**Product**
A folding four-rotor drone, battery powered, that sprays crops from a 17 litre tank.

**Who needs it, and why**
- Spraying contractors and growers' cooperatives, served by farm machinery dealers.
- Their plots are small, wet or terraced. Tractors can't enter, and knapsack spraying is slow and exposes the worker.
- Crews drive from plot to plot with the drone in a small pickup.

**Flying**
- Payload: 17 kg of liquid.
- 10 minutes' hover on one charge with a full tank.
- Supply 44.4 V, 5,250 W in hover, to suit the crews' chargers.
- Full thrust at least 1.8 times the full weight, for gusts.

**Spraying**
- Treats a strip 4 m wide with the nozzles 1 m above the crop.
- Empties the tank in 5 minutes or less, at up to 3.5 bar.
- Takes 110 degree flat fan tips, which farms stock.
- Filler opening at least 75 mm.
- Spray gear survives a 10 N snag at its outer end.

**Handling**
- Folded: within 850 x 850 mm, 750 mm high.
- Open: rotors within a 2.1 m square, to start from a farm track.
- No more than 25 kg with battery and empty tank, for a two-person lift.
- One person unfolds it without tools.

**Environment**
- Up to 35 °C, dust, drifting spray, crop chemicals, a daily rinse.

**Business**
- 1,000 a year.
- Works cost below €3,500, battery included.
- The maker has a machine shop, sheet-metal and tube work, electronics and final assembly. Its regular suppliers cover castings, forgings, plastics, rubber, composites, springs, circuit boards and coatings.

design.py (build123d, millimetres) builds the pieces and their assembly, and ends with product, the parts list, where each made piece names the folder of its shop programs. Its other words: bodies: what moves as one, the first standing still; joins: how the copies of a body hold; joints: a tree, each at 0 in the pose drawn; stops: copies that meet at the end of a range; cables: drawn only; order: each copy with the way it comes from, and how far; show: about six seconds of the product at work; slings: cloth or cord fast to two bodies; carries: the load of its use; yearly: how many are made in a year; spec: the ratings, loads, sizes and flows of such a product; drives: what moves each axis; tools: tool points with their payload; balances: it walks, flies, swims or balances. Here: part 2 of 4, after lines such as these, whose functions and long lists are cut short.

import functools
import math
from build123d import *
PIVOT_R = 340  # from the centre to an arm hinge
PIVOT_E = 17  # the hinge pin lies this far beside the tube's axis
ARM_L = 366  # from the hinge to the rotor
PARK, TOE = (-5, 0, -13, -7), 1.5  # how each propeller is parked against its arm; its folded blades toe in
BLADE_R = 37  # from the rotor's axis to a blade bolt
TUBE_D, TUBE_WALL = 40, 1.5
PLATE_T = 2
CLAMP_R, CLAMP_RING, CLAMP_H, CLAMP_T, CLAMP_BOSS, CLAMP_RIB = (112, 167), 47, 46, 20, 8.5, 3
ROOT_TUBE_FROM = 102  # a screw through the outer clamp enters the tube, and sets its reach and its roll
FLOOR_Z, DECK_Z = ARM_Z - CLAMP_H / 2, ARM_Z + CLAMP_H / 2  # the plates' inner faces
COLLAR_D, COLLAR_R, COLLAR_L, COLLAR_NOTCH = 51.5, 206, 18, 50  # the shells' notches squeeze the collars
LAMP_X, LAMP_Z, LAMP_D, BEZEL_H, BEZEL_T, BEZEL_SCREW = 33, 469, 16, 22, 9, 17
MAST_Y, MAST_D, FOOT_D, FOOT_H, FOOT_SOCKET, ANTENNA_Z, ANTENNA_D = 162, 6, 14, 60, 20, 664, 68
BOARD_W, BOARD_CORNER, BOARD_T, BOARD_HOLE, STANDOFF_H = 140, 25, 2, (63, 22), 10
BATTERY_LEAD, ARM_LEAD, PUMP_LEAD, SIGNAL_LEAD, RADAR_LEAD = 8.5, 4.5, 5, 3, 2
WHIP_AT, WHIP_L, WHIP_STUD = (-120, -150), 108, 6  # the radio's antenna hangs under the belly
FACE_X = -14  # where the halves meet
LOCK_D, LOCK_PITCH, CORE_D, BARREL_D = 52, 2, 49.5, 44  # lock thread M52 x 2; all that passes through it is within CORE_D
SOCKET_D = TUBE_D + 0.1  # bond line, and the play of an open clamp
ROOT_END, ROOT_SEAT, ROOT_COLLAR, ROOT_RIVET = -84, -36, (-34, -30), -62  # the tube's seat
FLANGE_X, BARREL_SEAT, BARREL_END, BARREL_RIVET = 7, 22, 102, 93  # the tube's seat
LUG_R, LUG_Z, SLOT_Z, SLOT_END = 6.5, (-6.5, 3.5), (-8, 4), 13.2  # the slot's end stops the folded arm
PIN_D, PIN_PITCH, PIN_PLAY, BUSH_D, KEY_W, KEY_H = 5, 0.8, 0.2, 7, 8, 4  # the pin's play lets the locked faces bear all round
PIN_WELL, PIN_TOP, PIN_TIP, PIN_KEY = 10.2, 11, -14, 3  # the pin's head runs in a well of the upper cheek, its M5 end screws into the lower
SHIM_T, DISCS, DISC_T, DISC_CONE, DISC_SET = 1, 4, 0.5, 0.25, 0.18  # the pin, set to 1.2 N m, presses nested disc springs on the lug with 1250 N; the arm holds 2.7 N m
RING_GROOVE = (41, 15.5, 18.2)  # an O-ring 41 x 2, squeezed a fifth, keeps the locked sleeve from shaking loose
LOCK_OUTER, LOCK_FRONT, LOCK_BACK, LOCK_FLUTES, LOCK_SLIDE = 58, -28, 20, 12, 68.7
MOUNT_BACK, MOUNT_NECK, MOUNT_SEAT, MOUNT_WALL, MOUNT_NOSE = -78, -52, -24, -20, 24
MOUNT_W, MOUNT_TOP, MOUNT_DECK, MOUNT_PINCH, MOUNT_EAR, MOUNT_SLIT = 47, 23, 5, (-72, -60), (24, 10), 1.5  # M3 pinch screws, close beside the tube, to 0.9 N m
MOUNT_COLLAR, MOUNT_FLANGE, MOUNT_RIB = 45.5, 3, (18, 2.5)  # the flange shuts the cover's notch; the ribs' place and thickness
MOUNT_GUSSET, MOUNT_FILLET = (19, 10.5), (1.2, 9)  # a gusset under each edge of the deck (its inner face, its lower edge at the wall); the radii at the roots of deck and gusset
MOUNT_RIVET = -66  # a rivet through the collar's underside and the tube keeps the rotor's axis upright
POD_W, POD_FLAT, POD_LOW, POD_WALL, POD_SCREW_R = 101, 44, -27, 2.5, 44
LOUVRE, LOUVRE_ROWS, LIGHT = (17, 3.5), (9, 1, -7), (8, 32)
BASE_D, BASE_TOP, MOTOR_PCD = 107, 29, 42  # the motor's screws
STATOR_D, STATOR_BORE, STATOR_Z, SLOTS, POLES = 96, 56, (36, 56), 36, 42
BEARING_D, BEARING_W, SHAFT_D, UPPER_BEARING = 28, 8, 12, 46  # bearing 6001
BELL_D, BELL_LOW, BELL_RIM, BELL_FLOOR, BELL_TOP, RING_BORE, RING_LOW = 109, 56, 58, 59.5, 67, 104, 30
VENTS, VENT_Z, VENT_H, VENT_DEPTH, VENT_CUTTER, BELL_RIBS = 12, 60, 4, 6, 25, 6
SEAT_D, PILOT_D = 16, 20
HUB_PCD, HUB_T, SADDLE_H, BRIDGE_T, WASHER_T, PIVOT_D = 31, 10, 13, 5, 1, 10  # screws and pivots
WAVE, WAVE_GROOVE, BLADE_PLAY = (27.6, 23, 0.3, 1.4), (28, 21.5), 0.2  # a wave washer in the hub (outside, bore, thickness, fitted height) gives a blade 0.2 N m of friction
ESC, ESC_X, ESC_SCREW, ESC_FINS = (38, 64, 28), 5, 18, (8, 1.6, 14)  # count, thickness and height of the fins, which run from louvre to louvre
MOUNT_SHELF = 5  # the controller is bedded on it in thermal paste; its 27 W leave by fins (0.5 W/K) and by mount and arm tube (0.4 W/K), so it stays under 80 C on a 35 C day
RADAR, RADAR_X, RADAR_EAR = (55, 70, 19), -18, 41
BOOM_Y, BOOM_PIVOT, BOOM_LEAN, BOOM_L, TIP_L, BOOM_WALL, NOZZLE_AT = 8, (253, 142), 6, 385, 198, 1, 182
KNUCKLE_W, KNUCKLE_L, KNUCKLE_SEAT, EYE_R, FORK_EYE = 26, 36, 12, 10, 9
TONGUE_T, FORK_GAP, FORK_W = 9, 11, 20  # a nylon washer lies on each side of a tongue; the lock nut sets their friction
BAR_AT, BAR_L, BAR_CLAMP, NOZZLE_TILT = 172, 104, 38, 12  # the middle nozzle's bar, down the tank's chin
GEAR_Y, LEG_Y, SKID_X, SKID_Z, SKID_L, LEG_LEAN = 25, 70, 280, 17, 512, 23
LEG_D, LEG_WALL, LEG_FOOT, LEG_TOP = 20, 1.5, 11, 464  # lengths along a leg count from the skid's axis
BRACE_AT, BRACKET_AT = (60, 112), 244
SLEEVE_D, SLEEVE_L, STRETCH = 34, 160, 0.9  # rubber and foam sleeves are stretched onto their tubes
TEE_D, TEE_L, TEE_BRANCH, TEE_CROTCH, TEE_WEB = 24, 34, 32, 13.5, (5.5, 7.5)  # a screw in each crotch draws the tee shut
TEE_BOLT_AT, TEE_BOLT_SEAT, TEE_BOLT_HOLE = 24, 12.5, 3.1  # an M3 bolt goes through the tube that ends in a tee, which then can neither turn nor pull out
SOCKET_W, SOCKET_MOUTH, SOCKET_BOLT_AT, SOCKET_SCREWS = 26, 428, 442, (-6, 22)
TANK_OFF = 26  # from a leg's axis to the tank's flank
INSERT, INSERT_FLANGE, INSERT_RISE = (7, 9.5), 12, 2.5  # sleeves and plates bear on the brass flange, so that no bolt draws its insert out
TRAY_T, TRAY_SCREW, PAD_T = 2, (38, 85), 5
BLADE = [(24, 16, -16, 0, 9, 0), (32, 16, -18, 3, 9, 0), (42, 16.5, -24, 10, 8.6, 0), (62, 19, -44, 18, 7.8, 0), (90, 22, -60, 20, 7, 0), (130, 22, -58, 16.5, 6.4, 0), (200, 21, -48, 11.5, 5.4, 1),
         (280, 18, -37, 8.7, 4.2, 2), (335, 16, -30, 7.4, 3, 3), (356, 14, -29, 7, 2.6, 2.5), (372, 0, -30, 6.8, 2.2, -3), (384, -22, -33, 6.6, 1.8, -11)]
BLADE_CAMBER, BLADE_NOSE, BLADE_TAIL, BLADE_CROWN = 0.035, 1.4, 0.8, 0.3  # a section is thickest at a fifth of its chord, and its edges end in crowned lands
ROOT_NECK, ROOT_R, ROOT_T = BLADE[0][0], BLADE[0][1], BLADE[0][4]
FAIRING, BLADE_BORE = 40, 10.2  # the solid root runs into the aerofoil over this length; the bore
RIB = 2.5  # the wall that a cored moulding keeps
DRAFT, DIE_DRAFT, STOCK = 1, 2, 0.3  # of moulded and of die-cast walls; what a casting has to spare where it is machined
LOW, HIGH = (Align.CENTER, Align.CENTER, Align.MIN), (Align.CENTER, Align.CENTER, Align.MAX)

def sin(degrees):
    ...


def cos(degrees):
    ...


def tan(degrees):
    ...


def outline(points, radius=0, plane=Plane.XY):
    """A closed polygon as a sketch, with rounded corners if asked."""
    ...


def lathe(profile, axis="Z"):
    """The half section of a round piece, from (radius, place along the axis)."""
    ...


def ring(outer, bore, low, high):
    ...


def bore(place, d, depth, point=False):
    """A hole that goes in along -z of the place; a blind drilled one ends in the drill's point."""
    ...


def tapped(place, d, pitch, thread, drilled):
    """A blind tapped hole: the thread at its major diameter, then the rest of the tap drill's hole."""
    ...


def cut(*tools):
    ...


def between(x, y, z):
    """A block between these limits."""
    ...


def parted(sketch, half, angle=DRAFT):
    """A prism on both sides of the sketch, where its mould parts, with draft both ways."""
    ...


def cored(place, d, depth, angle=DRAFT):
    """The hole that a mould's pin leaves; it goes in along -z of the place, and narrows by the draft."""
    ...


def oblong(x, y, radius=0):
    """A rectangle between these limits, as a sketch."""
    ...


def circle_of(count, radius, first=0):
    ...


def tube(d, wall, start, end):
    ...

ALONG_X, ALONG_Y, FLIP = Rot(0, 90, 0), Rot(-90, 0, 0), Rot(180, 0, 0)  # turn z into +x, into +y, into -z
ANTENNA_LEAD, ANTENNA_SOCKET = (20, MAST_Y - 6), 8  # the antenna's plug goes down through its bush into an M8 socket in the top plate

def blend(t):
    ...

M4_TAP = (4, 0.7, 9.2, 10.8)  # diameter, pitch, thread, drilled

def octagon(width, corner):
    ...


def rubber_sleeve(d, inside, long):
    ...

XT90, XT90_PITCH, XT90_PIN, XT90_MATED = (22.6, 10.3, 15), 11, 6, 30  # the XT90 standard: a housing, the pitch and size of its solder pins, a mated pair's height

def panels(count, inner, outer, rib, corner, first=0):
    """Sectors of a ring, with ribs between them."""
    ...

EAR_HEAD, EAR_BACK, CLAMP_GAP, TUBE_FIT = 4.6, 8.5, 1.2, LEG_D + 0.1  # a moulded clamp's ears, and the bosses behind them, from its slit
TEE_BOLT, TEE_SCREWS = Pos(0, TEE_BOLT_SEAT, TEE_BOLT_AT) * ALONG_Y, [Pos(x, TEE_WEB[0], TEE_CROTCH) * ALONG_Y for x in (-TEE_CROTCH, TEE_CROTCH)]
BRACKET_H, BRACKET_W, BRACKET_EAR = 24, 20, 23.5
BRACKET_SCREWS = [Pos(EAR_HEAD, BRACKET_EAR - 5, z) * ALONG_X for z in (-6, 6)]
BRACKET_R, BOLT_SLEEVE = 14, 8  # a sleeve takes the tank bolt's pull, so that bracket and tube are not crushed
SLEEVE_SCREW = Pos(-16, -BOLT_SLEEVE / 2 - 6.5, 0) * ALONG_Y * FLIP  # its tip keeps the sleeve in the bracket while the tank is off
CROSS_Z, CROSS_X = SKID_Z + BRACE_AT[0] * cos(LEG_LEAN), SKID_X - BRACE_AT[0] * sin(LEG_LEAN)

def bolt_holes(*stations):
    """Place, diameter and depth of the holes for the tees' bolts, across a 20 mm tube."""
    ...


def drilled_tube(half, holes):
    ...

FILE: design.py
BRACE_HOLES = bolt_holes(TEE_BOLT_AT - LEG_Y, LEG_Y - TEE_BOLT_AT)
BRACE_BOLT_HOLE, BRACE_BOLT_SEAT = 4.1, BRACKET_R + 0.5  # an M4 bolt through boom bracket and upper brace; with the tees' bolts it sets the spread boom within a degree
UPPER_BRACE_HOLES = [*BRACE_HOLES, (Pos(0, LEG_D / 2, BOOM_Y - GEAR_Y) * ALONG_Y, BRACE_BOLT_HOLE, LEG_D + 1)]


def make_brace():
    return drilled_tube(LEG_Y - LEG_FOOT, BRACE_HOLES)


def make_upper_brace():
    return drilled_tube(LEG_Y - LEG_FOOT, UPPER_BRACE_HOLES)


CROSS_L, CROSS_HOLES = 2 * round(CROSS_X - LEG_FOOT), bolt_holes(TEE_BOLT_AT - CROSS_X, CROSS_X - TEE_BOLT_AT)


def make_cross_tube():
    return drilled_tube(CROSS_L / 2, CROSS_HOLES)


def make_spray_bar():
    with BuildPart() as bar:
        add(tube(LEG_D, LEG_WALL, -BAR_L / 2, BAR_L / 2))
        cut(*[bore(Pos(LEG_D, 0, z) * ALONG_X, BOLT_SLEEVE + 0.1, 2 * LEG_D) for z in (-BAR_CLAMP, BAR_CLAMP)])
    return bar.part


def tee_rooms():
    """The room of the through tube, along x; that of the tube which ends on it; and the slit."""
    return [bore(Pos(TEE_L / 2, 0, 0) * ALONG_X, TUBE_FIT, TEE_L), bore(Pos(0, 0, TEE_BRANCH), TUBE_FIT + 0.2, TEE_BRANCH - 4),
            between((-TEE_L / 2, TEE_L / 2), (-CLAMP_GAP / 2, CLAMP_GAP / 2), (0, TEE_BRANCH))]


def make_tee():
    """A sleeve round one tube, with a slit branch that closes on the end of another."""
    reach, (head, back) = TEE_L / 2 - 0.1, TEE_WEB
    with BuildPart() as tee:
        Cylinder(TEE_D / 2, TEE_L, rotation=(0, 90, 0))
        Cylinder(TEE_D / 2 - 0.1, TEE_BRANCH, align=LOW)
        add(bore(TEE_BOLT, 7, 2 * TEE_BOLT_SEAT))  # flats for the bolt's head and nut
        add(parted(oblong((-reach, reach), (4, reach), 3.3).rotate(Axis.X, 90), back) & between((-TEE_L, TEE_L), (-back, head), (0, TEE_BRANCH)))  # the webs
        cut(*tee_rooms(), bore(TEE_BOLT, TEE_BOLT_HOLE, 2 * TEE_BOLT_SEAT))
        cut(*[hole for place in TEE_SCREWS for hole in (bore(place, 3.2, head), bore(place, 2.3, head + back))])  # for 2.9 thread-forming screws
    return tee.part


def bracket_rooms():
    """The room of the tube, and the slit."""
    high = (-BRACKET_H / 2, BRACKET_H / 2)
    return [bore(Pos(0, 0, BRACKET_H / 2), TUBE_FIT, BRACKET_H), between((-CLAMP_GAP / 2, CLAMP_GAP / 2), (0, BRACKET_EAR), high)]


def make_tank_bracket():
    """A clamp on a 20 mm tube; one bolt goes through both into an insert of the tank."""
    foot, half, sleeve = INSERT_RISE - TANK_OFF, BRACKET_W / 2, TUBE_FIT / 2 + 3.2
    narrow = half + foot * tan(DRAFT)
    with BuildPart() as pockets:  # the foot is cored out from the tank's side
        with BuildSketch(Plane.YZ.offset(foot)) as plan:
            Rectangle(2 * (narrow - RIB), BRACKET_H - 2 * RIB)
            Circle(BOLT_SLEEVE / 2 + RIB, mode=Mode.SUBTRACT)
            Rectangle(BRACKET_W, 7, mode=Mode.SUBTRACT)
            fillet(plan.vertices(), 0.6)
        extrude(amount=-foot - sleeve + 1, taper=DRAFT)
    with BuildPart() as bracket:
        with BuildSketch():
            Circle(sleeve)
            add(outline([(foot, -narrow), (0, -half), (0, half), (foot, narrow)], 2))
            add(outline([(0, -7), (BRACKET_R, -5.5), (BRACKET_R, 5.5), (0, 7)]))
            add(oblong((-EAR_HEAD, EAR_HEAD), (0, BRACKET_EAR), 2))
        extrude(amount=BRACKET_H / 2, both=True)
        add([cored(place * Pos(0, 0, -EAR_HEAD), 7.8, EAR_BACK) for place in BRACKET_SCREWS])
        cut(*bracket_rooms(), pockets.part, bore(SLEEVE_SCREW, 2.3, 10))
        cut(cored(Pos(BRACKET_R, 0, 0) * ALONG_X, BOLT_SLEEVE + 0.4, 6), cored(Pos(foot, 0, 0) * ALONG_X * FLIP, BOLT_SLEEVE + 0.6, 16, 0.7))
        cut(*[hole for place in BRACKET_SCREWS for hole in (bore(place, 3.9, EAR_HEAD), bore(place, 2.8, EAR_HEAD + EAR_BACK))])  # for 3.5 thread-forming screws
    return bracket.part


def make_bolt_sleeve():
    return tube(BOLT_SLEEVE, 1, INSERT_RISE - TANK_OFF, BRACKET_R)


PLATE_ON_LEG = Pos(0, 0, (FLOOR_Z - PLATE_T - SKID_Z) / cos(LEG_LEAN)) * Rot(0, LEG_LEAN, 0)  # the lower plate's underside, in a leg's frame
SOCKET_TAPS = [PLATE_ON_LEG * Pos(x, 0, 0) for x in SOCKET_SCREWS]


def make_leg_socket():
    top = [(p.X, p.Z) for p in ((PLATE_ON_LEG * Pos(x, 0, 0)).position for x in (SOCKET_SCREWS[1] + 6, SOCKET_SCREWS[0] - 9))]
    with BuildPart() as socket:
        extrude(outline([(-SOCKET_W / 2, SOCKET_MOUTH), (SOCKET_W / 2, SOCKET_MOUTH), *top], 1.5, Plane.XZ), SOCKET_W / 2, both=True)
        cut(bore(Pos(0, 0, SOCKET_MOUTH) * FLIP, TUBE_FIT, LEG_TOP - SOCKET_MOUTH), bore(Pos(0, SOCKET_W, SOCKET_BOLT_AT) * ALONG_Y, 4.1, 2 * SOCKET_W))
        cut(*[tapped(place, *M4_TAP) for place in SOCKET_TAPS])
    return socket.part


HALF = KNUCKLE_W / 2
BOOM_PIN, PIN_HOLE, EYE_ROOM = Pos(0, FORK_W / 2, 0) * ALONG_Y, 5.4, EYE_R + 0.4
ACROSS = [Rot(turn, 0, 0) for turn in (90, -90)]  # z points along the pin, to either side


def knuckle_socket(way):
    """The room for a boom tube, which runs along way times z beside the pin, and the hollow under its seat."""
    mouth = Pos(HALF, 0, way * KNUCKLE_L) * (FLIP if way < 0 else Pos())
    with BuildPart() as room:
        add(cored(mouth * Pos(0, 0, KNUCKLE_SEAT - KNUCKLE_L), LEG_D - 2 * BOOM_WALL, KNUCKLE_SEAT - 3))
        Cylinder(EYE_ROOM + RIB, KNUCKLE_W, rotation=(90, 0, 0), mode=Mode.SUBTRACT)
        add(bore(mouth, LEG_D + 0.2, KNUCKLE_L - KNUCKLE_SEAT))
    return room.part


def knuckle(way, wide, radius):
    """The end of a boom tube: a socket, and an eye of this width and radius."""
    with BuildSketch(Plane.XZ) as eye:
        Circle(radius)
    with BuildPart() as end:
        with Locations((HALF, 0, 0)):
            Cylinder(HALF - 0.05, KNUCKLE_L, align=LOW if way > 0 else HIGH)
        add(parted(outline([(-HALF, 0), (3 * HALF, 0), (3 * HALF, 2 * way * KNUCKLE_L), (-HALF, 2 * way * KNUCKLE_L)], plane=Plane.XZ), KNUCKLE_W), mode=Mode.INTERSECT)  # draft on its butt
        cut(*[cored(side * Pos(0, 0, HALF), 2 * EYE_ROOM + 0.3, HALF - wide / 2) for side in ACROSS])
        add(parted(eye.sketch, wide / 2))
        cut(knuckle_socket(way), bore(BOOM_PIN, PIN_HOLE, FORK_W))
    return end.part


def make_boom_tongue():
    with BuildPart() as tongue:
        add(knuckle(1, TONGUE_T, EYE_R))
        for side in ACROSS:
            with BuildSketch(Plane(side).offset(TONGUE_T / 2)):
                Circle(EYE_R - 2)
                Circle(PIN_HOLE / 2 + RIB, mode=Mode.SUBTRACT)
            extrude(amount=-2.9, mode=Mode.SUBTRACT)  # cored out round the washer's seat
    return tongue.part


def fork_gap():
    """The room for a tongue between two eyes."""
    with BuildPart() as room:
        Cylinder(EYE_ROOM, FORK_GAP, rotation=(90, 0, 0))
        fillet(room.edges().filter_by(GeomType.CIRCLE), EYE_ROOM - FORK_EYE - 0.1)
    return room.part


def make_boom_fork():
    with BuildPart() as fork:
        add(knuckle(-1, FORK_W, FORK_EYE))
        cut(fork_gap())
    return fork.part


BRACE_FROM_PIVOT = (SKID_X - BRACE_AT[1] * sin(LEG_LEAN) - BOOM_PIVOT[0], SKID_Z + BRACE_AT[1] * cos(LEG_LEAN) - BOOM_PIVOT[1])
ON_BRACE, HORN = Pos(BRACE_FROM_PIVOT[0], 0, BRACE_FROM_PIVOT[1]), (20, 4)
BRACKET_CORES = [(-4.5, -14.2, 4), (-3.3, -20.5, 2.6), (-11, -9, 3), (-5.2, 13, 3)]  # place and diameter of the pins that core out foot and horn
BRACE_BOLT = ON_BRACE * Rot(0, -LEG_LEAN, 0) * FLIP * Pos(0, 0, BRACE_BOLT_SEAT)  # it lies along the legs, head down


def boom_bracket_moulding():
    (x, z), (high, thick), half = BRACE_FROM_PIVOT, HORN, FORK_W / 2
    horn = [(-h * sin(BOOM_LEAN) - d, h * cos(BOOM_LEAN)) for h, d in ((0, 0), (high, 0), (high, thick))]
    with BuildSketch(Plane.XZ) as side:
        with Locations((x, z)):
            Circle(BRACKET_R - 0.5)
        add(outline([(x, z - 10), (0, -KNUCKLE_W), *horn, (-EYE_ROOM - 3.5, 3), (-EYE_ROOM - 3.5, z + 10)]))
        Circle(FORK_EYE)
    with BuildPart() as bracket:
        add(parted(side.sketch, half))
        add(bore(BRACE_BOLT, 9, 2 * BRACE_BOLT_SEAT))  # seats for the bolt's head and nut
        cut(fork_gap(), bore(BOOM_PIN, PIN_HOLE, FORK_W), *[cored(ON_BRACE * way * Pos(0, 0, half), TUBE_FIT + 0.15, half, 0.6) for way in ACROSS])
        cut(*[cored(Pos(x, 0, z) * way * Pos(0, 0, half), d, half - 1.2) for x, z, d in BRACKET_CORES for way in ACROSS])
    return bracket.part


def make_boom_bracket():
    """Bolted through the upper brace; its foot carries the spread boom, and its horn stops the raised one."""
    with BuildPart() as bracket:
        add(boom_bracket_moulding())
        cut(bore(BRACE_BOLT, BRACE_BOLT_HOLE, 2 * BRACE_BOLT_SEAT))
    return bracket.part


def make_boom_tube():
    return tube(LEG_D, BOOM_WALL, KNUCKLE_SEAT, BOOM_L - KNUCKLE_SEAT)


def make_boom_tip_tube():
    return tube(LEG_D, BOOM_WALL, KNUCKLE_SEAT, TIP_L)


# ---------------------------------------------------------------- propeller

def blade_lines(row, hand):
    """Mean line and half thickness of a blade section, from the trailing to the leading edge."""
    x, lead, trail, pitch, thick, lift = row
    chord, faired, points = lead - trail - 2 * BLADE_CROWN, blend((x - ROOT_NECK) / FAIRING), []
    for u in (1, 0.86, 0.72, 0.58, 0.45, 0.33, 0.23, 0.15, 0.085, 0.035, 0):  # parts of the chord, from the leading edge
        y = lead - BLADE_CROWN - u * chord
        land = thick + (BLADE_NOSE + (BLADE_TAIL - BLADE_NOSE) * u - thick) * faired
        swell = 3.5 * math.sqrt(u) * (1 - u) ** 2
        camber = 4 * BLADE_CAMBER * chord * u * (1 - u) * faired
        points.append((Vector(x, hand * y, lift + y * tan(pitch) + camber), Vector(0, 0, (land + (thick - land) * swell) / 2)))
    return points


def blade_rows():
    """The sections at even steps, so that the loft runs fair."""
    ends = [row[0] for row in BLADE]
    stations = range(ends[0], ends[-1] + 1, 8)
    curves = [Edge.make_spline([Vector(row[0], row[i]) for row in BLADE], parameters=ends) for i in range(1, 6)]
    return [(x, *(curve.geom_adaptor().Value(x).Y() for curve in curves)) for x in stations]


def blade_section(row, hand):
    lines = blade_lines(row, hand)
    back, face = [mid + half for mid, half in lines], [mid - half for mid, half in lines]
    steps, crown = list(range(len(lines))), Vector(0, hand * BLADE_CROWN, 0)
    nose, tail = [back[-1], lines[-1][0] + crown, face[-1]], [face[0], lines[0][0] - crown, back[0]]
    return Wire([Edge.make_spline(points, parameters=steps[:len(points)]) for points in (back, nose, face[::-1], tail)])


def blade(hand):
    """hand: 1 turns counter-clockwise seen from above, -1 clockwise."""
    sections = [blade_section(row, hand) for row in blade_rows()]
    with BuildPart() as part:
        with BuildSketch(Plane.YZ):
            edge, half = ROOT_R - BLADE_CROWN, ROOT_T / 2
            with BuildLine():
                Polyline((edge, -half), (0, -half), (0, half), (edge, half))
                Bezier((edge, half), (ROOT_R + BLADE_CROWN, 0), (edge, -half))
            make_face()
        revolve(axis=Axis.Z, revolution_arc=180)
        extrude(Face(sections[0]), ROOT_NECK, dir=(-1, 0, 0))
        add(Solid.make_loft(sections))
        Cylinder(BLADE_BORE / 2, ROOT_T, mode=Mode.SUBTRACT)
    return part.part


def make_blade_ccw():
    return blade(1)


def make_blade_cw():
    return blade(-1)


HUB_TOP = BELL_TOP + HUB_T
BLADE_Z = HUB_TOP + BLADE_PLAY + WASHER_T + ROOT_T / 2
WAVE_SEAT = HUB_TOP + BLADE_PLAY - WAVE[3]
BRIDGE_Z = BLADE_Z + ROOT_T / 2 + WASHER_T
SADDLE_L, BRIDGE_EYE, PIVOT_BORE = 42, 7, 6.2
SADDLE_W = 2 * (BLADE_R - ROOT_R - (SADDLE_L / 2 - 1) * tan(TOE)) + 0.1  # the blades' necks stop against it
HUB_SCREWS, HUB_SEAT, PIVOT_SINK = circle_of(4, HUB_PCD / 2, 45), BELL_TOP + 6, 2.5
PIVOTS = [(-BLADE_R, 0), (BLADE_R, 0)]


def make_prop_hub():
    with BuildPart() as hub:
        with BuildSketch(Plane.XY.offset(BELL_TOP)) as plan:
            SlotCenterToCenter(2 * BLADE_R, 2 * ROOT_R)
            Rectangle(SADDLE_W, SADDLE_L)
            fillet([v for v in plan.vertices() if abs(v.Y) > ROOT_R + 1], 1)
            fillet([v for v in plan.vertices() if abs(abs(v.X) - SADDLE_W / 2) < 0.01 and abs(v.Y) < ROOT_R + 0.1], 3.5)
        extrude(amount=SADDLE_H)
        cut(*[between(x, (-30, 30), (HUB_TOP, HUB_TOP + SADDLE_H)) for x in ((SADDLE_W / 2, 60), (-60, -SADDLE_W / 2))])
        top = BELL_TOP + SADDLE_H
        cut(bore(Pos(0, 0, top), PILOT_D + 0.05, SADDLE_H))
        with Locations(*[(x, y, top) for x, y in HUB_SCREWS]):
            CounterBoreHole(4.5 / 2, 7.5 / 2, top - HUB_SEAT)
        with Locations(*[(x, y, HUB_TOP) for x, y in PIVOTS]):
            CounterBoreHole(6 / 2, PIVOT_D / 2 + 0.025, PIVOT_SINK)  # M6
        with BuildSketch(Plane.XY.offset(WAVE_SEAT)):
            with Locations(*PIVOTS):
                Circle(WAVE_GROOVE[0] / 2)
                Circle(WAVE_GROOVE[1] / 2, mode=Mode.SUBTRACT)
        extrude(amount=HUB_TOP - WAVE_SEAT, mode=Mode.SUBTRACT)
    return hub.part


def make_prop_bridge():
    with BuildPart() as bridge:
        with BuildSketch() as plan:
            with Locations(*PIVOTS):
                Circle(ROOT_R - 1)
            Rectangle(2 * BLADE_R, 17)
            fillet([v for v in plan.vertices() if abs(v.Y) > 1], 14)
            Circle(BRIDGE_EYE / 2, mode=Mode.SUBTRACT)
        extrude(amount=BRIDGE_T)
        cut(*[hole for x, y in PIVOTS for hole in (bore(Pos(x, y, 0) * FLIP, PIVOT_D + 0.05, PIVOT_SINK), bore(Pos(x, y, 0) * FLIP, PIVOT_BORE, BRIDGE_T))])
    return bridge.part


PIVOT_L = BRIDGE_Z - HUB_TOP + 2 * PIVOT_SINK  # the screw, at 8 N m, clamps bridge, sleeve and hub solid
PIVOT_OUTSIDE = [(PIVOT_D / 2 - 0.3, 0), (PIVOT_D / 2, 0.3), (PIVOT_D / 2, PIVOT_L - 0.3), (PIVOT_D / 2 - 0.3, PIVOT_L)]


def make_blade_sleeve():
    with BuildPart() as sleeve:
        revolve(lathe([(PIVOT_BORE / 2, 0), *PIVOT_OUTSIDE, (PIVOT_BORE / 2, PIVOT_L)]), Axis.Z)
    return sleeve.part


def make_blade_washer():
    with BuildPart() as washer:
        revolve(ring(2 * ROOT_R - 3, PIVOT_D + 0.3, 0, WASHER_T), Axis.Z)
    return washer.part


# ---------------------------------------------------------------- arm and hinge

RIVET_HOLE = 4.1


def rivet_places(x, r):
    """Two rivets that face each other across a tube which runs along x."""
    return [Pos(x, 0, 0) * Rot(turn, 0, 0) * Pos(0, 0, r) for turn in (90, -90)]


ROOT_OUTER = 46
ROOT_RIVETS, BARREL_RIVETS = rivet_places(ROOT_RIVET, ROOT_OUTER / 2), rivet_places(BARREL_RIVET, BARREL_D / 2)
MOUNT_RIVET_PLACE = Pos(MOUNT_RIVET, 0, -MOUNT_COLLAR / 2) * FLIP
ROOT_TUBE, ARM_TUBE = (ROOT_TUBE_FROM - PIVOT_R, ROOT_SEAT), (BARREL_SEAT, ARM_L + MOUNT_SEAT)


def riveted_tube(ends, rivets):
    with BuildPart() as part:
        with BuildSketch(Plane.YZ.offset(ends[0])):
            Circle(TUBE_D / 2)
            Circle(TUBE_D / 2 - TUBE_WALL, mode=Mode.SUBTRACT)
        extrude(amount=ends[1] - ends[0])
        cut(*[bore(place, RIVET_HOLE, 10) for place in rivets])
    return part.part


def make_root_tube():
    return riveted_tube(ROOT_TUBE, [*ROOT_RIVETS, Pos(CLAMP_R[1] - PIVOT_R, 0, CLAMP_H / 2)])


def make_arm_tube():
    return riveted_tube(ARM_TUBE, [*BARREL_RIVETS, Pos(ARM_L, 0, 0) * MOUNT_RIVET_PLACE])


def make_root_collar():
    return tube(COLLAR_D, (COLLAR_D - TUBE_D + STRETCH) / 2, 0, COLLAR_L)


BUNG_D, BUNG_FLANGE, BUNG_WEB, BUNG_L = TUBE_D - 2 * TUBE_WALL + 0.8, 1.5, 4.5, 8  # it shuts the root tube off from the bay; the tube squeezes it onto the leads
BUNG_HOLES = [(XT90_PITCH / 2, 3, ARM_LEAD), (-XT90_PITCH / 2, 3, ARM_LEAD), (0, -7, SIGNAL_LEAD)]  # across, up and diameter
RADAR_HOLES = [(-11, -3, RADAR_LEAD), (-7, -9, RADAR_LEAD)]


def bung(holes):
    """A knife slit from each hole to the rim lets it over the leads, and shuts in the tube; the slits aren't drawn"""
    r = BUNG_D / 2
    profile = [(0, -BUNG_FLANGE), (TUBE_D / 2, -BUNG_FLANGE), (TUBE_D / 2, 0), (r, 0), (r, BUNG_L - 2), (r - 1, BUNG_L), (r - 3, BUNG_L), (r - 3.5, BUNG_WEB), (0, BUNG_WEB)]
    with BuildPart() as part:
        revolve(lathe(profile, "X"), Axis.X)
        cut(*[bore(Pos(BUNG_WEB, y, z) * ALONG_X, d, BUNG_WEB + BUNG_FLANGE) for y, z, d in holes])
    return part.part


def make_tube_bung():
    return bung(BUNG_HOLES)


def make_radar_bung():
    return bung(BUNG_HOLES + RADAR_HOLES)


def lead_way(d, flat):
    """The bore for the leads: round, less a flat beside the pin."""
    with BuildSketch(Plane.YZ) as sketch:
        Circle(d / 2)
        with Locations((-flat, 0)):
            Rectangle(d, d, align=(Align.MAX, Align.CENTER), mode=Mode.SUBTRACT)
        fillet([v for v in sketch.vertices() if abs(v.Y) > 1], 5.5)
    return sketch.sketch


ROOT_RELIEF = (49, ROOT_COLLAR[1], ROOT_COLLAR[1] + 4)
ROOT_OUTSIDE = [(ROOT_OUTER / 2 - 1, ROOT_END), (ROOT_OUTER / 2, ROOT_END + 1), (ROOT_OUTER / 2, ROOT_COLLAR[0] - 3), (27.5, ROOT_COLLAR[0]), (27.5, ROOT_COLLAR[1]), (ROOT_RELIEF[0] / 2, ROOT_RELIEF[1]),
                (ROOT_RELIEF[0] / 2, ROOT_RELIEF[2]), (LOCK_D / 2, ROOT_RELIEF[2]), (LOCK_D / 2, FACE_X - 1.5), (LOCK_D / 2 - 1.5, FACE_X)]
ROOT_INSIDE = [(SOCKET_D / 2 + 0.5, ROOT_END), (SOCKET_D / 2, ROOT_END + 0.5), (SOCKET_D / 2, ROOT_SEAT), (10, ROOT_SEAT)]
LUG_IN, ROOT_WAY, BARREL_WAY = PIVOT_E - LUG_R, 35, 36


def make_hinge_root():
    with BuildPart() as root:
        revolve(lathe([*ROOT_OUTSIDE, (10, FACE_X), *reversed(ROOT_INSIDE)], "X"), Axis.X)
        extrude(Pos(FACE_X, 0, 0) * lead_way(ROOT_WAY, LUG_IN), FACE_X - ROOT_SEAT, dir=(-1, 0, 0), mode=Mode.SUBTRACT)
        with BuildSketch(Plane.XY.offset(LUG_Z[0])):
            with Locations((0, -PIVOT_E)):
                Circle(LUG_R)
                Rectangle(-FACE_X, 2 * LUG_R, align=(Align.MAX, Align.CENTER))
                Circle(BUSH_D / 2, mode=Mode.SUBTRACT)
        extrude(amount=LUG_Z[1] - LUG_Z[0])
        add(between((FACE_X, FACE_X + KEY_H), (19, 23.5), (-KEY_W / 2, KEY_W / 2)))  # the key takes the arm's twist
        cut(*[bore(place, RIVET_HOLE, 10) for place in ROOT_RIVETS])
    return root.part


BARREL_OUTSIDE = [(CORE_D / 2 - 0.5, FACE_X), (CORE_D / 2, FACE_X + 0.5), (CORE_D / 2, FLANGE_X), (BARREL_D / 2, FLANGE_X), (BARREL_D / 2, BARREL_END - 0.8), (BARREL_D / 2 - 0.8, BARREL_END)]
BARREL_INSIDE = [(9.5, BARREL_SEAT), (SOCKET_D / 2, BARREL_SEAT), (SOCKET_D / 2, BARREL_END - 0.5), (SOCKET_D / 2 + 0.5, BARREL_END)]
HEEL = [(FACE_X, 4 - PIVOT_E), (FACE_X + 3.6, -PIVOT_E - 9), (FACE_X, -PIVOT_E - 9)]  # cut away, so that it swings clear of the root's face
NOTCH_W, NOTCH_DEPTH, NOTCH_TURNS = KEY_W + 0.1, KEY_H + 0.5, (0, 80, -80)
WELL_LIP = (10, 9)  # a scallop of this size, down to this height, takes the feather edge off the well

def make_hinge_barrel():
    with BuildPart() as barrel:
        revolve(lathe([(9.5, FACE_X), *BARREL_OUTSIDE, *reversed(BARREL_INSIDE)], "X"), Axis.X)
        d, low, high = RING_GROOVE
        revolve(lathe([(d / 2, low), (CORE_D / 2, low), (CORE_D / 2, high), (d / 2, high)], "X"), Axis.X, mode=Mode.SUBTRACT)
        extrude(Pos(FACE_X, 0, 0) * lead_way(BARREL_WAY, LUG_IN - 0.5), BARREL_SEAT - FACE_X, dir=(1, 0, 0), mode=Mode.SUBTRACT)
        cut(between((FACE_X, SLOT_END), (-CORE_D, 0), SLOT_Z))
        notch = between((FACE_X, FACE_X + NOTCH_DEPTH), (0, CORE_D), (-NOTCH_W / 2, NOTCH_W / 2))
        cut(*[notch.rotate(Axis.X, turn) for turn in NOTCH_TURNS])  # one for the key; two let water out
        extrude(outline(HEEL), CORE_D, both=True, mode=Mode.SUBTRACT)
        pin = Pos(0, -PIVOT_E, CORE_D / 2)
        cut(bore(pin, PIN_WELL, CORE_D / 2), bore(pin, PIN_D, CORE_D), bore(Pos(0, -CORE_D / 2, CORE_D / 2), WELL_LIP[0], CORE_D / 2 - WELL_LIP[1]))
        cut(*[bore(place, RIVET_HOLE, 10) for place in BARREL_RIVETS])
    return barrel.part


DISC_Z = [LUG_Z[1] + SHIM_T + k * DISC_T for k in range(DISCS)]
PIN_HEAD, PIN_WAIST, KEY_DEPTH = DISC_Z[-1] + DISC_T + DISC_CONE - DISC_SET, (PIN_D - PIN_PLAY, SLOT_Z[0] + 0.5), 2.5
PIN_OUTSIDE = [(PIN_D / 2 - 0.6, PIN_TIP), (PIN_D / 2, PIN_TIP + 0.6), (PIN_D / 2, PIN_WAIST[1]), (PIN_WAIST[0] / 2, PIN_WAIST[1]), (PIN_WAIST[0] / 2, PIN_HEAD), (PIN_WELL / 2 - 0.03, PIN_HEAD),
               (PIN_WELL / 2 - 0.03, PIN_TOP - 0.5), (PIN_WELL / 2 - 0.53, PIN_TOP)]


def make_hinge_pin():
    with BuildPart() as pin:
        revolve(lathe([(0, PIN_TIP), *PIN_OUTSIDE, (0, PIN_TOP)]), Axis.Z)
        cut(bore(Pos(0, 0, PIN_TOP), PIN_KEY, KEY_DEPTH + 0.5, point=True))
        with BuildSketch(Plane.XY.offset(PIN_TOP)):
            RegularPolygon(PIN_KEY / 2 + 0.03, 6, major_radius=False)
        extrude(amount=-KEY_DEPTH, mode=Mode.SUBTRACT)
    return pin.part


LOCK_RELIEF = (LOCK_D + 0.6, FACE_X + 2, FLANGE_X)
LOCK_OUTSIDE = [(LOCK_OUTER / 2 - 0.6, LOCK_FRONT), (LOCK_OUTER / 2, LOCK_FRONT + 0.6), (LOCK_OUTER / 2, LOCK_BACK - 11), (24.5, LOCK_BACK)]
LOCK_INSIDE = [(LOCK_D / 2, LOCK_FRONT), (LOCK_D / 2, LOCK_RELIEF[1]), (LOCK_RELIEF[0] / 2, LOCK_RELIEF[1]), (LOCK_RELIEF[0] / 2, FLANGE_X), (BARREL_D / 2 + 0.7, FLANGE_X), (BARREL_D / 2 + 0.1, FLANGE_X + 1.5),
               (BARREL_D / 2 + 0.1, LOCK_BACK)]
FLUTE_R, FLUTE_DEPTH, FLUTE_END = 9, 1.3, LOCK_FRONT + 8


def make_lock_sleeve():
    with BuildPart() as sleeve:
        revolve(lathe([*LOCK_OUTSIDE, *reversed(LOCK_INSIDE)], "X"), Axis.X)
        with BuildSketch(Plane.YZ.offset(FLUTE_END)):
            with PolarLocations(LOCK_OUTER / 2 + FLUTE_R - FLUTE_DEPTH, LOCK_FLUTES):
                Circle(FLUTE_R)
        extrude(amount=LOCK_BACK - FLUTE_END, mode=Mode.SUBTRACT)
    return sleeve.part


# ---------------------------------------------------------------- motor pod

MOTOR_SCREWS, POD_SCREWS = circle_of(4, MOTOR_PCD / 2, 45), circle_of(4, POD_SCREW_R, 45)
PHASE_HOLE, MOUNT_BORE, MOUNT_EYE = (36, 0), 32, 23  # for the phase leads, the arm's leads and the shaft's end
SHELF_TOP, SHELF_SCREWS, SHELF_SINK = MOUNT_SHELF - MOUNT_TOP, [(ESC_X, y) for y in (-ESC_SCREW, ESC_SCREW)], (6.5, 1)
KEY_WAY, DRAIN_X, DRAIN_D = 7.5, -16.5, 6  # the motor's screws and their key pass through the shelf; the radar's leads pass through it and the pod's drain
SHELF_BUSH = (DRAIN_D + 0.4, 4.4, MOUNT_SHELF)  # a rubber sleeve keeps those leads off the shelf's edges


MOUNT_MOUTH, DECK_LOW = Pos(MOUNT_BACK, 0, 0) * Rot(0, -90, 0), MOUNT_TOP - MOUNT_DECK


def mount_cores():
    """What the die's slides leave free: the tube's seat with the way for the leads, and the room between deck and shelf."""
    deep, long, lean = MOUNT_SEAT - MOUNT_BACK, MOUNT_NOSE - MOUNT_WALL, 0.8
    low, high, taper = SHELF_TOP + STOCK, DECK_LOW - STOCK, long * tan(lean)
    with BuildPart() as seat:
        add([cored(MOUNT_MOUTH, SOCKET_D - 2 * STOCK, deep, lean), cored(MOUNT_MOUTH * Pos(0, 0, -deep), MOUNT_BORE, MOUNT_WALL - MOUNT_SEAT, 5)])
    (inner, root), (deck_r, gusset_r) = MOUNT_GUSSET, MOUNT_FILLET
    with BuildPart() as room:
        with BuildSketch(Plane.YZ.offset(MOUNT_NOSE)):  # between the gussets
            add(oblong((-inner - taper, inner + taper), (0, high), deck_r + 1))
        extrude(amount=-long, taper=lean)
        fillet(room.edges().group_by(Axis.X)[0], deck_r)
        with BuildSketch(Plane.XZ) as side:  # under them
            add(outline([(MOUNT_WALL, low + taper), (MOUNT_NOSE, low), (MOUNT_NOSE, high), (MOUNT_WALL, root)]))
            fillet(side.vertices().group_by(Axis.X)[0].sort_by(Axis.Y)[-1], gusset_r)
        extrude(amount=MOUNT_W / 2 + 4, both=True)
    return seat.part, room.part


def motor_mount_casting():
    half, (ear_y, ear_z), (rib_y, rib), lean = MOUNT_W / 2, MOUNT_EAR, MOUNT_RIB, DIE_DRAFT - 0.5
    spread = MOUNT_TOP * tan(lean)
    with BuildSketch() as plan:
        add(oblong((MOUNT_SEAT - spread, MOUNT_NOSE), (-half, half)))
        fillet(plan.vertices().group_by(Axis.X)[-1], 8)
    with BuildPart() as mount:
        add(bore(MOUNT_MOUTH, MOUNT_COLLAR, MOUNT_WALL - MOUNT_BACK))
        add(parted(oblong((MOUNT_BACK + 0.5, MOUNT_PINCH[1] + 5.5), (15, ear_y + 4), 3), ear_z, DIE_DRAFT))
        add(parted(oblong((MOUNT_NECK, MOUNT_NECK + MOUNT_FLANGE + 2 * spread), (-half, half), 1.5), MOUNT_TOP, lean))
        add([parted(oblong((MOUNT_NECK + 2, MOUNT_SEAT + 2), (y - rib / 2 - spread, y + rib / 2 + spread)), MOUNT_TOP - 1, lean) for y in (-rib_y, rib_y)])
        add(parted(plan.sketch, MOUNT_TOP, lean))  # the motor's deck and the controller's shelf
        cut(*mount_cores(), cored(Pos(0, 0, MOUNT_TOP), MOUNT_EYE + 1, MOUNT_DECK + 2, 4))
        cut(*[cored(Pos(x, ear_y, ear_z), 3.2, ear_z - 1, 3) for x in MOUNT_PINCH])  # the ear is cored for its screws' shanks
        for side in (1, -1):  # and between them
            with BuildSketch(Plane((sum(MOUNT_PINCH) / 2, ear_y + 4.5, side * ear_z), (1, 0, 0), (0, 0, -side))):
                SlotOverall(12, 3.6, 90)
            extrude(amount=ear_z - 2.5, taper=3, mode=Mode.SUBTRACT)
    return mount.part


def make_motor_mount():
    ear_y, ear_z = MOUNT_EAR
    with BuildPart() as mount:
        add(motor_mount_casting())
        cut(bore(MOUNT_MOUTH, SOCKET_D, MOUNT_SEAT - MOUNT_BACK), bore(MOUNT_RIVET_PLACE, RIVET_HOLE, 10))
        cut(between((MOUNT_WALL, MOUNT_NOSE), (-MOUNT_W, MOUNT_W), (SHELF_TOP, 0)))
        cut(between((MOUNT_BACK, MOUNT_WALL), (0, MOUNT_W), (-MOUNT_SLIT / 2, MOUNT_SLIT / 2)))
        cut(*[hole for x in MOUNT_PINCH for hole in (bore(Pos(x, ear_y, ear_z), 3.4, ear_z), bore(Pos(x, ear_y, 0), 3, ear_z))])
        cut(*[bore(Pos(x, y, MOUNT_TOP), 4.5, MOUNT_DECK) for x, y in MOTOR_SCREWS])
        cut(bore(Pos(DRAIN_X, 0, SHELF_TOP), DRAIN_D, MOUNT_SHELF), *[bore(Pos(x, y, DECK_LOW), KEY_WAY, DECK_LOW + MOUNT_TOP) for x, y in MOTOR_SCREWS])  # the ways end in the screws' seats
        cut(*[hole for x, y in SHELF_SCREWS for hole in (bore(Pos(x, y, SHELF_TOP), 3.4, MOUNT_SHELF), bore(Pos(x, y, -MOUNT_TOP) * FLIP, *SHELF_SINK))])
    return mount.part


def make_shelf_bush():
    return rubber_sleeve(*SHELF_BUSH)


POD_FLOOR, POD_LIP, LIGHT_Z = POD_LOW + POD_WALL, 3, -3
LIGHT_PLACE = Pos(POD_W / 2 - POD_WALL - (MOUNT_TOP - LIGHT_Z) * tan(DRAFT), 0, LIGHT_Z) * Rot(0, 90 + DRAFT, 0)  # on the inside of the outer wall


def pod_form(wall=0):
    """The cover as a solid lump; with wall, the room inside it."""
    with BuildPart() as form:
        plan = octagon(POD_W - 2 * wall, (POD_W - POD_FLAT) / 2 - wall * (1 - tan(22.5)))
        extrude(outline(plan, 5 - wall, Plane.XY.offset(MOUNT_TOP)), POD_LOW + wall - MOUNT_TOP, taper=DRAFT)
        chamfer(form.edges().group_by(Axis.Z)[0], 1.2)
    return form.part


def pod_holes():
    """What is cored from below: wells for the four screws, and the holes of radar and drain."""
    seat = MOUNT_TOP - POD_LIP
    well = [(0, POD_LOW), (3.2 + (seat - POD_LOW) * tan(DRAFT / 2 + 0.1), POD_LOW), (3.2, seat), (1.7, seat), (1.7, MOUNT_TOP), (0, MOUNT_TOP)]
    small = [*[((RADAR_X, y), 2.3, POD_WALL + 7) for y in (-RADAR_EAR, RADAR_EAR)], ((DRAIN_X, 0), DRAIN_D, POD_WALL)]
    return [*[Pos(x, y, 0) * Solid.revolve(lathe(well).face(), 360, Axis.Z) for x, y in POD_SCREWS], *[bore(Pos(*at, POD_LOW) * FLIP, d, depth) for at, d, depth in small]]


def pod_openings(reach):
    """The louvres of each side and the window of the light, from the room inside out to reach."""
    openings = []
    for side in (1, -1):
        with BuildSketch(Plane.XZ.offset(side * (POD_W / 2 - 2 * POD_WALL))) as louvres:
            with Locations(*[(x, z) for x in (-10, 10) for z in LOUVRE_ROWS]):
                SlotOverall(*LOUVRE)
        openings.append([Solid.extrude(face, (0, -side * reach, 0)) for face in louvres.sketch.faces()])
    with BuildSketch(Plane.YZ.offset(POD_W / 2 - 2 * POD_WALL)) as window:
        with Locations((0, LIGHT_Z)):
            RectangleRounded(LIGHT[0] + 0.2, LIGHT[1] + 0.3, 2.1)
    return [*openings, [Solid.extrude(window.sketch.face(), (reach, 0, 0))]]


def pod_notch():
    """Round the motor mount; its edges lean, as the mould's halves shut on each other there."""
    half, low = MOUNT_W / 2 + 0.2, -MOUNT_TOP - 1
    wide = half + (MOUNT_TOP - low) * tan(3)
    return Solid.extrude(outline([(-half, low), (half, low), (wide, MOUNT_TOP), (-wide, MOUNT_TOP)], plane=Plane.YZ.offset(-POD_W)).face(), (POD_W / 2 + 10, 0, 0))


def make_pod_cover():
    with BuildPart() as cover:
        add(pod_form())
        cut(pod_form(POD_WALL))
        with Locations(*[(x, y, POD_FLOOR) for x, y in POD_SCREWS]):
            Cone(5.9, 5.4, MOUNT_TOP - POD_FLOOR, align=LOW)
        with Locations(*[(RADAR_X, y, POD_FLOOR) for y in (-RADAR_EAR, RADAR_EAR)]):
            Cone(3.15, 3, 7, align=LOW)
        cut(pod_notch(), *pod_holes(), *[opening for side in pod_openings(10) for opening in side])
    return cover.part


BEARING_SEAT = UPPER_BEARING + BEARING_W
BASE_OUTSIDE = [(BASE_D / 2, MOUNT_TOP), (BASE_D / 2, BASE_TOP), (STATOR_BORE / 2 + 2, BASE_TOP), (STATOR_BORE / 2 + 2, STATOR_Z[0]), (STATOR_BORE / 2 - 0.025, STATOR_Z[0]),
                (STATOR_BORE / 2 - 0.025, STATOR_Z[1] - 0.6), (STATOR_BORE / 2 - 0.625, STATOR_Z[1])]
BASE_INSIDE = [(BEARING_D / 2 + 0.4, MOUNT_TOP), (BEARING_D / 2, MOUNT_TOP + 0.4), (BEARING_D / 2, BEARING_SEAT), (12, BEARING_SEAT), (12, STATOR_Z[1])]
BASE_WINDOW, BASE_NOTCHES, NOTCH_R, NOTCH_H = (33, 49, 18, 4.5, 45), 36, 2.5, 3.5
HUB_LIGHTENING = (circle_of(4, MOTOR_PCD / 2), 9)
MOTOR_TAP = (4, 0.7, 8.5, 10.5)  # diameter, pitch, thread, drilled


def make_motor_base():
    with BuildPart() as base:
        revolve(lathe([*BASE_OUTSIDE, *reversed(BASE_INSIDE)]), Axis.Z)
        extrude(Pos(0, 0, MOUNT_TOP) * panels(4, *BASE_WINDOW), BASE_TOP - MOUNT_TOP, dir=(0, 0, 1), mode=Mode.SUBTRACT)  # for air and the phase leads
        with BuildSketch(Plane.XY.offset(BASE_TOP - NOTCH_H)):
            with PolarLocations(BASE_D / 2, BASE_NOTCHES):
                Circle(NOTCH_R)
        extrude(amount=NOTCH_H, mode=Mode.SUBTRACT)
        cut(*[tapped(Pos(x, y, MOUNT_TOP) * FLIP, *MOTOR_TAP) for x, y in MOTOR_SCREWS], *[bore(Pos(x, y, BASE_TOP), 3, BASE_TOP - MOUNT_TOP) for x, y in POD_SCREWS])
        cut(*[bore(Pos(x, y, STATOR_Z[1]), HUB_LIGHTENING[1], STATOR_Z[1] - MOUNT_TOP) for x, y in HUB_LIGHTENING[0]])
    return base.part


SPACER = (BEARING_D - 0.1, 24, UPPER_BEARING - MOUNT_TOP - BEARING_W)


def make_bearing_spacer():
    with BuildPart() as spacer:
        revolve(ring(*SPACER[:2], 0, SPACER[2]), Axis.Z)
    return spacer.part


CLIP_GROOVE = (11.5, MOUNT_TOP - 1.1, MOUNT_TOP)  # circlip DIN 471 12 x 1
SHAFT_END, SHAFT_TOP = MOUNT_TOP - 4, BELL_TOP + 9


def shaft_outside(stock=0.0):
    journal, seat = SHAFT_D / 2 + stock, SEAT_D / 2 + 0.02 + stock
    return [(journal - 0.6, SHAFT_END), (journal, SHAFT_END + 0.6), (journal, CLIP_GROOVE[1]), (CLIP_GROOVE[0] / 2, CLIP_GROOVE[1]), (CLIP_GROOVE[0] / 2, CLIP_GROOVE[2]), (journal, CLIP_GROOVE[2]),
            (journal, BEARING_SEAT), (seat - 0.4, BEARING_SEAT), (seat, BEARING_SEAT + 0.4), (seat, BELL_TOP), (PILOT_D / 2 + stock, BELL_TOP), (PILOT_D / 2 + stock, SHAFT_TOP - 0.8), (PILOT_D / 2 + stock - 0.8, SHAFT_TOP)]


def make_motor_shaft():
    with BuildPart() as shaft:
        revolve(lathe([(0, SHAFT_END), *shaft_outside(), (0, SHAFT_TOP)]), Axis.Z)
    return shaft.part


BELL_OUTSIDE = [(RING_BORE / 2 - 0.325, BELL_LOW), (RING_BORE / 2 - 0.025, BELL_LOW + 0.3), (RING_BORE / 2 - 0.025, BELL_RIM), (BELL_D / 2, BELL_RIM), (BELL_D / 2, BELL_TOP - 1.5), (BELL_D / 2 - 1.5, BELL_TOP)]
BELL_INSIDE = [(50, BELL_LOW), (50, BELL_FLOOR), (SEAT_D / 2, BELL_FLOOR), (SEAT_D / 2, BELL_TOP)]
BELL_POCKET, BELL_SKIN = (22, 49.8, 4, 4.5, 15), 2.5


def make_motor_bell():
    """The finished rotor is balanced with putty in the bell's pockets."""
    with BuildPart() as bell:
        revolve(lathe([*BELL_OUTSIDE, *reversed(BELL_INSIDE)]), Axis.Z)
        extrude(Pos(0, 0, BELL_FLOOR) * panels(BELL_RIBS, *BELL_POCKET), BELL_TOP - BELL_SKIN - BELL_FLOOR, dir=(0, 0, 1), mode=Mode.SUBTRACT)  # the ribs pump air
        with BuildSketch(Plane.XY.offset(VENT_Z)):
            with PolarLocations(BELL_D / 2 + VENT_CUTTER / 2 - VENT_DEPTH, VENTS):
                Circle(VENT_CUTTER / 2)
        extrude(amount=VENT_H, mode=Mode.SUBTRACT)
        cut(*[bore(Pos(x, y, BELL_TOP), 4, BELL_TOP - BELL_FLOOR) for x, y in HUB_SCREWS])
    return bell.part


def make_flux_ring():
    with BuildPart() as flux:
        revolve(ring(BELL_D, RING_BORE, RING_LOW, BELL_RIM), Axis.Z)
    return flux.part


# ---------------------------------------------------------------- bought parts

def round_part(profile):
    with BuildPart() as part:
        revolve(lathe(profile), Axis.Z)
    return part.part


def socket_screw(d, length, head, key):
    """head is its profile from the bearing face up; key is the hexagon's size."""
    top = head[-1][1]
    with BuildPart() as screw:
        revolve(lathe([(0, -length), (0.39 * d, -length), (d / 2, 0.12 * d - length), (d / 2, 0), *head, (0, top)]), Axis.Z)
        with BuildSketch(Plane.XY.offset(top)):
            RegularPolygon(key / 2, 6, major_radius=False)
        extrude(amount=-0.6 * top, mode=Mode.SUBTRACT)
    return screw.part


@functools.cache
def button_screw(d, length):
    across, high, key = {3: (5.7, 1.65, 2), 4: (7.6, 2.2, 2.5), 5: (9.5, 2.75, 3), 6: (10.5, 3.3, 4)}[d]  # ISO 7380
    return socket_screw(d, length, [(across / 2, 0), (across / 2, 0.15 * high), (0.45 * across, 0.45 * high), (0.36 * across, 0.78 * high), (0.62 * key, high)], key)


@functools.cache
def cap_screw(d, length):
    across, key = {3: (5.5, 2.5), 4: (7, 3), 5: (8.5, 4)}[d]  # ISO 4762
    return socket_screw(d, length, [(across / 2, 0), (across / 2, 0.9 * d), (0.45 * across, d)], key)


@functools.cache
def tapping_screw(d, length):
    across, high = 1.89 * d, 0.83 * d
    with BuildPart() as screw:
        revolve(lathe([(0, -length), (0.1 * d, -length), (d / 2, 0.8 * d - length), (d / 2, 0), (across / 2, 0), (across / 2, 0.58 * high), (0.34 * across, high), (0, high)]), Axis.Z)
        with BuildSketch(Plane.XY.offset(high)):
            Rectangle(d, 0.22 * d)
            Rectangle(0.22 * d, d)
        extrude(amount=-0.55 * high, mode=Mode.SUBTRACT)
    return screw.part


def make_set_screw():
    with BuildPart() as screw:
        revolve(lathe([(0, -4), (1, -4), (1.5, -3.5), (1.5, 0), (0, 0)]), Axis.Z)
        with BuildSketch():
            RegularPolygon(0.75, 6, major_radius=False)
        extrude(amount=-2, mode=Mode.SUBTRACT)
    return screw.part


def hexagon(flats, high, hole, collar=0):
    """A nut or a standoff; a lock nut has a round collar on top."""
    with BuildPart() as nut:
        with BuildSketch():
            RegularPolygon(flats / 2, 6, major_radius=False)
        extrude(amount=high)
        if collar:
            Cylinder(0.47 * flats, high + collar, align=LOW)
        Cylinder(hole / 2, high + collar, align=LOW, mode=Mode.SUBTRACT)
    return nut.part


def washer(outer, hole, thick):
    return round_part([(hole / 2, 0), (outer / 2, 0), (outer / 2, thick), (hole / 2, thick)])


def blind_rivet(grip):
    return round_part([(0, 1), (1.2, 1), (1.2, 1.7), (3, 1.35), (4.2, 0.6), (4.2, 0), (2, 0), (2, -grip), (2.9, -grip - 1.6), (2.1, -grip - 4), (0, -grip - 4)])


def make_circlip():
    inner = CLIP_GROOVE[0] / 2
    with BuildPart() as clip:
        with BuildSketch():
            with Locations((0, 0.36)):
                Circle(inner + 1.44)
            with Locations((-3.35, -3.5), (3.35, -3.5)):
                Rectangle(3.4, 9, align=(Align.CENTER, Align.MAX))
            Circle(inner + 3.3, mode=Mode.INTERSECT)
            Circle(inner, mode=Mode.SUBTRACT)
            Rectangle(3.3, 13, align=(Align.CENTER, Align.MAX), mode=Mode.SUBTRACT)
            with Locations((-3.35, -6.55), (3.35, -6.55)):
                Circle(0.85, mode=Mode.SUBTRACT)
        extrude(amount=1)
    return clip.part


def make_disc_spring():
    """DIN 2093 A 10, at its free height."""
    return round_part([(5, 0), (5, DISC_T), (2.6, DISC_T + DISC_CONE), (2.6, DISC_CONE)])


def make_wave_washer():
    """Three waves, at its fitted height; free, it stands 3 high."""
    outer, inner, thick, high = WAVE
    swing = (high - thick) / 2
    rims = [Edge.make_spline([(x, y, swing * (1 + cos(30 * k))) for k, (x, y) in enumerate(circle_of(36, d / 2))], periodic=True) for d in (inner, outer)]
    with BuildPart() as spring:
        extrude(Face.make_surface_from_curves(*rims), thick, dir=(0, 0, 1))
    return spring.part


def make_tank_insert():
    (d, long), flange = INSERT, INSERT_FLANGE / 2
    return round_part([(2.5, INSERT_RISE), (flange, INSERT_RISE), (flange, 0), (d / 2, 0), (d / 2, 0.5 - long), (d / 2 - 0.5, -long), (2.5, -long)])


def o_ring(inside, thick):
    with BuildPart() as cord:
        Torus((inside + thick) / 2, thick / 2)
    return cord.part


def make_lock_ring():
    return o_ring(RING_GROOVE[0], 2)


def make_bearing_outer():
    return round_part([(8.6, 0.4), (11.5, 0.4), (11.5, 0), (13.7, 0), (14, 0.3), (14, 7.7), (13.7, 8), (11.5, 8), (11.5, 7.6), (8.6, 7.6)])


TOOTH_W, TOOTH_ROOT, TOOTH_TIP, COIL_W, COIL_END = 2.8, 33, 46.3, 5.6, 2.5


def make_stator_core():
    with BuildPart() as core:
        with BuildSketch(Plane.XY.offset(STATOR_Z[0])):
            Circle(STATOR_D / 2)
            Circle(TOOTH_TIP, mode=Mode.SUBTRACT)
            with PolarLocations(TOOTH_TIP + 1, SLOTS, 180 / SLOTS):
                Rectangle(4, 2, mode=Mode.SUBTRACT)  # slot openings
            with PolarLocations(TOOTH_ROOT - 1, SLOTS):
                Rectangle(TOOTH_TIP - TOOTH_ROOT + 1.5, TOOTH_W, align=(Align.MIN, Align.CENTER))
            Circle(TOOTH_ROOT)
            Circle(STATOR_BORE / 2, mode=Mode.SUBTRACT)
        extrude(amount=STATOR_Z[1] - STATOR_Z[0])
    return core.part


def make_stator_winding():
    low, high = STATOR_Z
    with BuildPart() as coil:
        with BuildSketch(Plane.YZ.offset(TOOTH_ROOT + 0.8)):
            with Locations((0, (low + high) / 2)):
                RectangleRounded(COIL_W, high - low + 2 * COIL_END, 2)
                Rectangle(TOOTH_W, high - low, mode=Mode.SUBTRACT)
        extrude(amount=TOOTH_TIP - TOOTH_ROOT - 1.6)
    with BuildPart() as winding:
        with PolarLocations(0, SLOTS):
            add(coil.part)
        revolve(ring(2 * TOOTH_ROOT + 7, 2 * TOOTH_ROOT + 3, low - COIL_END - 1, low - 1), Axis.Z)  # the wires from coil to coil
    return winding.part


def make_magnet_ring():
    with BuildPart() as magnets:
        with BuildSketch(Plane.XY.offset(STATOR_Z[0])):
            Circle(RING_BORE / 2 - 0.03)
            Circle(STATOR_D / 2 + 0.5, mode=Mode.SUBTRACT)
            with PolarLocations(STATOR_D / 2, POLES):
                Rectangle(6, 1.2, mode=Mode.SUBTRACT)  # between the magnets
        extrude(amount=STATOR_Z[1] - STATOR_Z[0])
    return magnets.part


def module(size, corner=3):
    """A cased unit that stands on z = 0."""
    with BuildPart() as case:
        with BuildSketch():
            RectangleRounded(*size[:2], corner)
        extrude(amount=size[2])
        chamfer(case.edges().group_by(Axis.Z)[-1], min(1, size[2] / 8))
    return case.part


def make_motor_controller():
    """It stands on its bare aluminium base."""
    count, thick, high = ESC_FINS
    pitch = (ESC[0] - thick) / (count - 1)
    with BuildPart() as unit:
        add(module(ESC, 1))
        with BuildSketch(Plane.XY.offset(ESC[2])):
            with GridLocations(pitch, 0, count - 1, 1):
                Rectangle(pitch - thick, ESC[1])
        extrude(amount=-high, mode=Mode.SUBTRACT)  # between the fins
        cut(*[bore(Pos(0, y, 0) * FLIP, 3, 7) for y in (-ESC_SCREW, ESC_SCREW)])
    return unit.part


def make_pod_light():
    with BuildPart() as light:
        with BuildSketch():
            RectangleRounded(LIGHT[1] + 5, LIGHT[0] + 5, 2)
        extrude(amount=-2)
        with BuildSketch():
            RectangleRounded(LIGHT[1], LIGHT[0], 2)
        extrude(amount=POD_WALL + 0.5)
    return light.part


def make_radar():
    """z = 0 is the pod's underside."""
    with BuildPart() as radar:
        with Locations(Pos(0, 0, -2.5) * FLIP):
            add(module(RADAR))
        with BuildSketch(Plane.XY.offset(-9)):
            RectangleRounded(RADAR[0] + 2, RADAR[1] + 2, 4)
            RectangleRounded(RADAR[0] - 1.2, RADAR[1] - 1.2, 2.4, mode=Mode.SUBTRACT)
        extrude(amount=0.8, mode=Mode.SUBTRACT)  # the seam of its lid
        with Locations(*[Pos(-RADAR[0] / 2, y, -16) * Rot(0, -90, 0) for y in (-27, 27)]):
            Cone(2.5, 1.8, 1.3, align=LOW)  # its screws
        with BuildSketch():
            with Locations((0, -RADAR_EAR + 3), (0, RADAR_EAR - 3)):
                RectangleRounded(14, 15, 4)
        extrude(amount=-4)
        cut(*[bore(Pos(0, y, 0), 3.2, 4) for y in (-RADAR_EAR, RADAR_EAR)])
    return radar.part


CONTROLLER, RECEIVER, POWER_MODULE = (46, 72, 16), (46, 27, 12), (52, 36, 13)
CONTROLLER_PAD = (CONTROLLER[0] - 4, CONTROLLER[1] - 4, 3)


def make_flight_controller():
    with BuildPart() as unit:
        add(module(CONTROLLER))
        cut(*[between((-16, 16), y, (4, 11)) for y in ((-36, -30), (30, 36))])  # its rows of sockets
    return unit.part


def make_controller_pad():
    with BuildPart() as pad:
        with BuildSketch():
            RectangleRounded(*CONTROLLER_PAD)
        extrude(amount=PAD_T)
    return pad.part


def make_antenna():
    r = ANTENNA_D / 2
    with BuildPart() as antenna:
        with BuildSketch(Plane.XZ):
            with BuildLine():
                Polyline((0, 16), (0, 7), (MAST_D / 2 + 0.05, 7), (MAST_D / 2 + 0.05, -3), (6, -3), (7, 0), (r - 6, 0))
                ThreePointArc((r - 6, 0), (r, 6), (r - 4, 11.5))
                ThreePointArc((r - 4, 11.5), (r / 2, 14.6), (0, 16))
            make_face()
            with Locations((r, 5)):
                Rectangle(1.6, 0.8, mode=Mode.SUBTRACT)  # the seam between base and dome
        revolve(axis=Axis.Z)
    return antenna.part


SOCKET_FLANGE, SOCKET_SPIGOT, ANTENNA_PLUG, ANTENNA_CABLE = 2, (6.5, 7), (9, 32), 4  # the M8 snap-in standard, four poles


def make_antenna_socket():
    """z = 0 is the top plate's upper face."""
    r, (d, high) = ANTENNA_SOCKET / 2, SOCKET_SPIGOT
    return round_part([(0, -8), (r, -8), (r, 0), (5.5, 0), (5.5, SOCKET_FLANGE), (d / 2, SOCKET_FLANGE), (d / 2, SOCKET_FLANGE + high), (0, SOCKET_FLANGE + high)])


def make_antenna_plug():
    """It is moulded onto the antenna's lead, and its skirt is stretched over the socket."""
    (d, long), (spigot, high), lead = ANTENNA_PLUG, SOCKET_SPIGOT, ANTENNA_CABLE / 2
    skirt = spigot / 2 - 0.1
    return round_part([(lead, high), (skirt, high), (skirt, 0), (d / 2 - 0.5, 0), (d / 2, 0.5), (d / 2, long - 6), (2.8, long), (lead, long)])


def make_whip():
    """z = 0 is the belly's underside."""
    r = WHIP_STUD / 2
    return round_part([(0, -WHIP_L), (2, -WHIP_L), (3, 2 - WHIP_L), (3.2, -88), (4.5, -85), (5.5, -40), (5.5, -22), (4.8, -21), (4.8, -19), (6, -18), (6, 0), (r, 0), (r, 9), (0, 9)])


def xt90_outline(inset=0.0):
    """Two corners are cut off at the minus end, as the key."""
    x, y, key = XT90[0] / 2 - inset, XT90[1] / 2 - inset, 3 - 0.6 * inset
    return outline([(x, -y), (x, y), (key - x, y), (-x, y - key), (-x, key - y), (key - x, -y)])


def make_arm_socket():
    with BuildPart() as socket:
        extrude(xt90_outline(), XT90[2] - 7)
        extrude(xt90_outline(1), XT90[2])
        with Locations((-XT90_PITCH / 2, 0), (XT90_PITCH / 2, 0)):
            Cylinder(XT90_PIN / 2, BOARD_T + 1.5, align=HIGH)
    return socket.part


def make_arm_plug():
    with BuildPart() as plug:
        extrude(Pos(0, 0, XT90[2] - 7) * xt90_outline(), XT90_MATED - XT90[2] + 7)
        extrude(xt90_outline(1.02), XT90[2], mode=Mode.SUBTRACT)  # its contacts grip the socket
    return plug.part


def make_lamp():
    return round_part([(0, 0), (LAMP_D / 2, 0), (LAMP_D / 2, 6.5), (6, 8), (3, 9), (0, 9.3)])
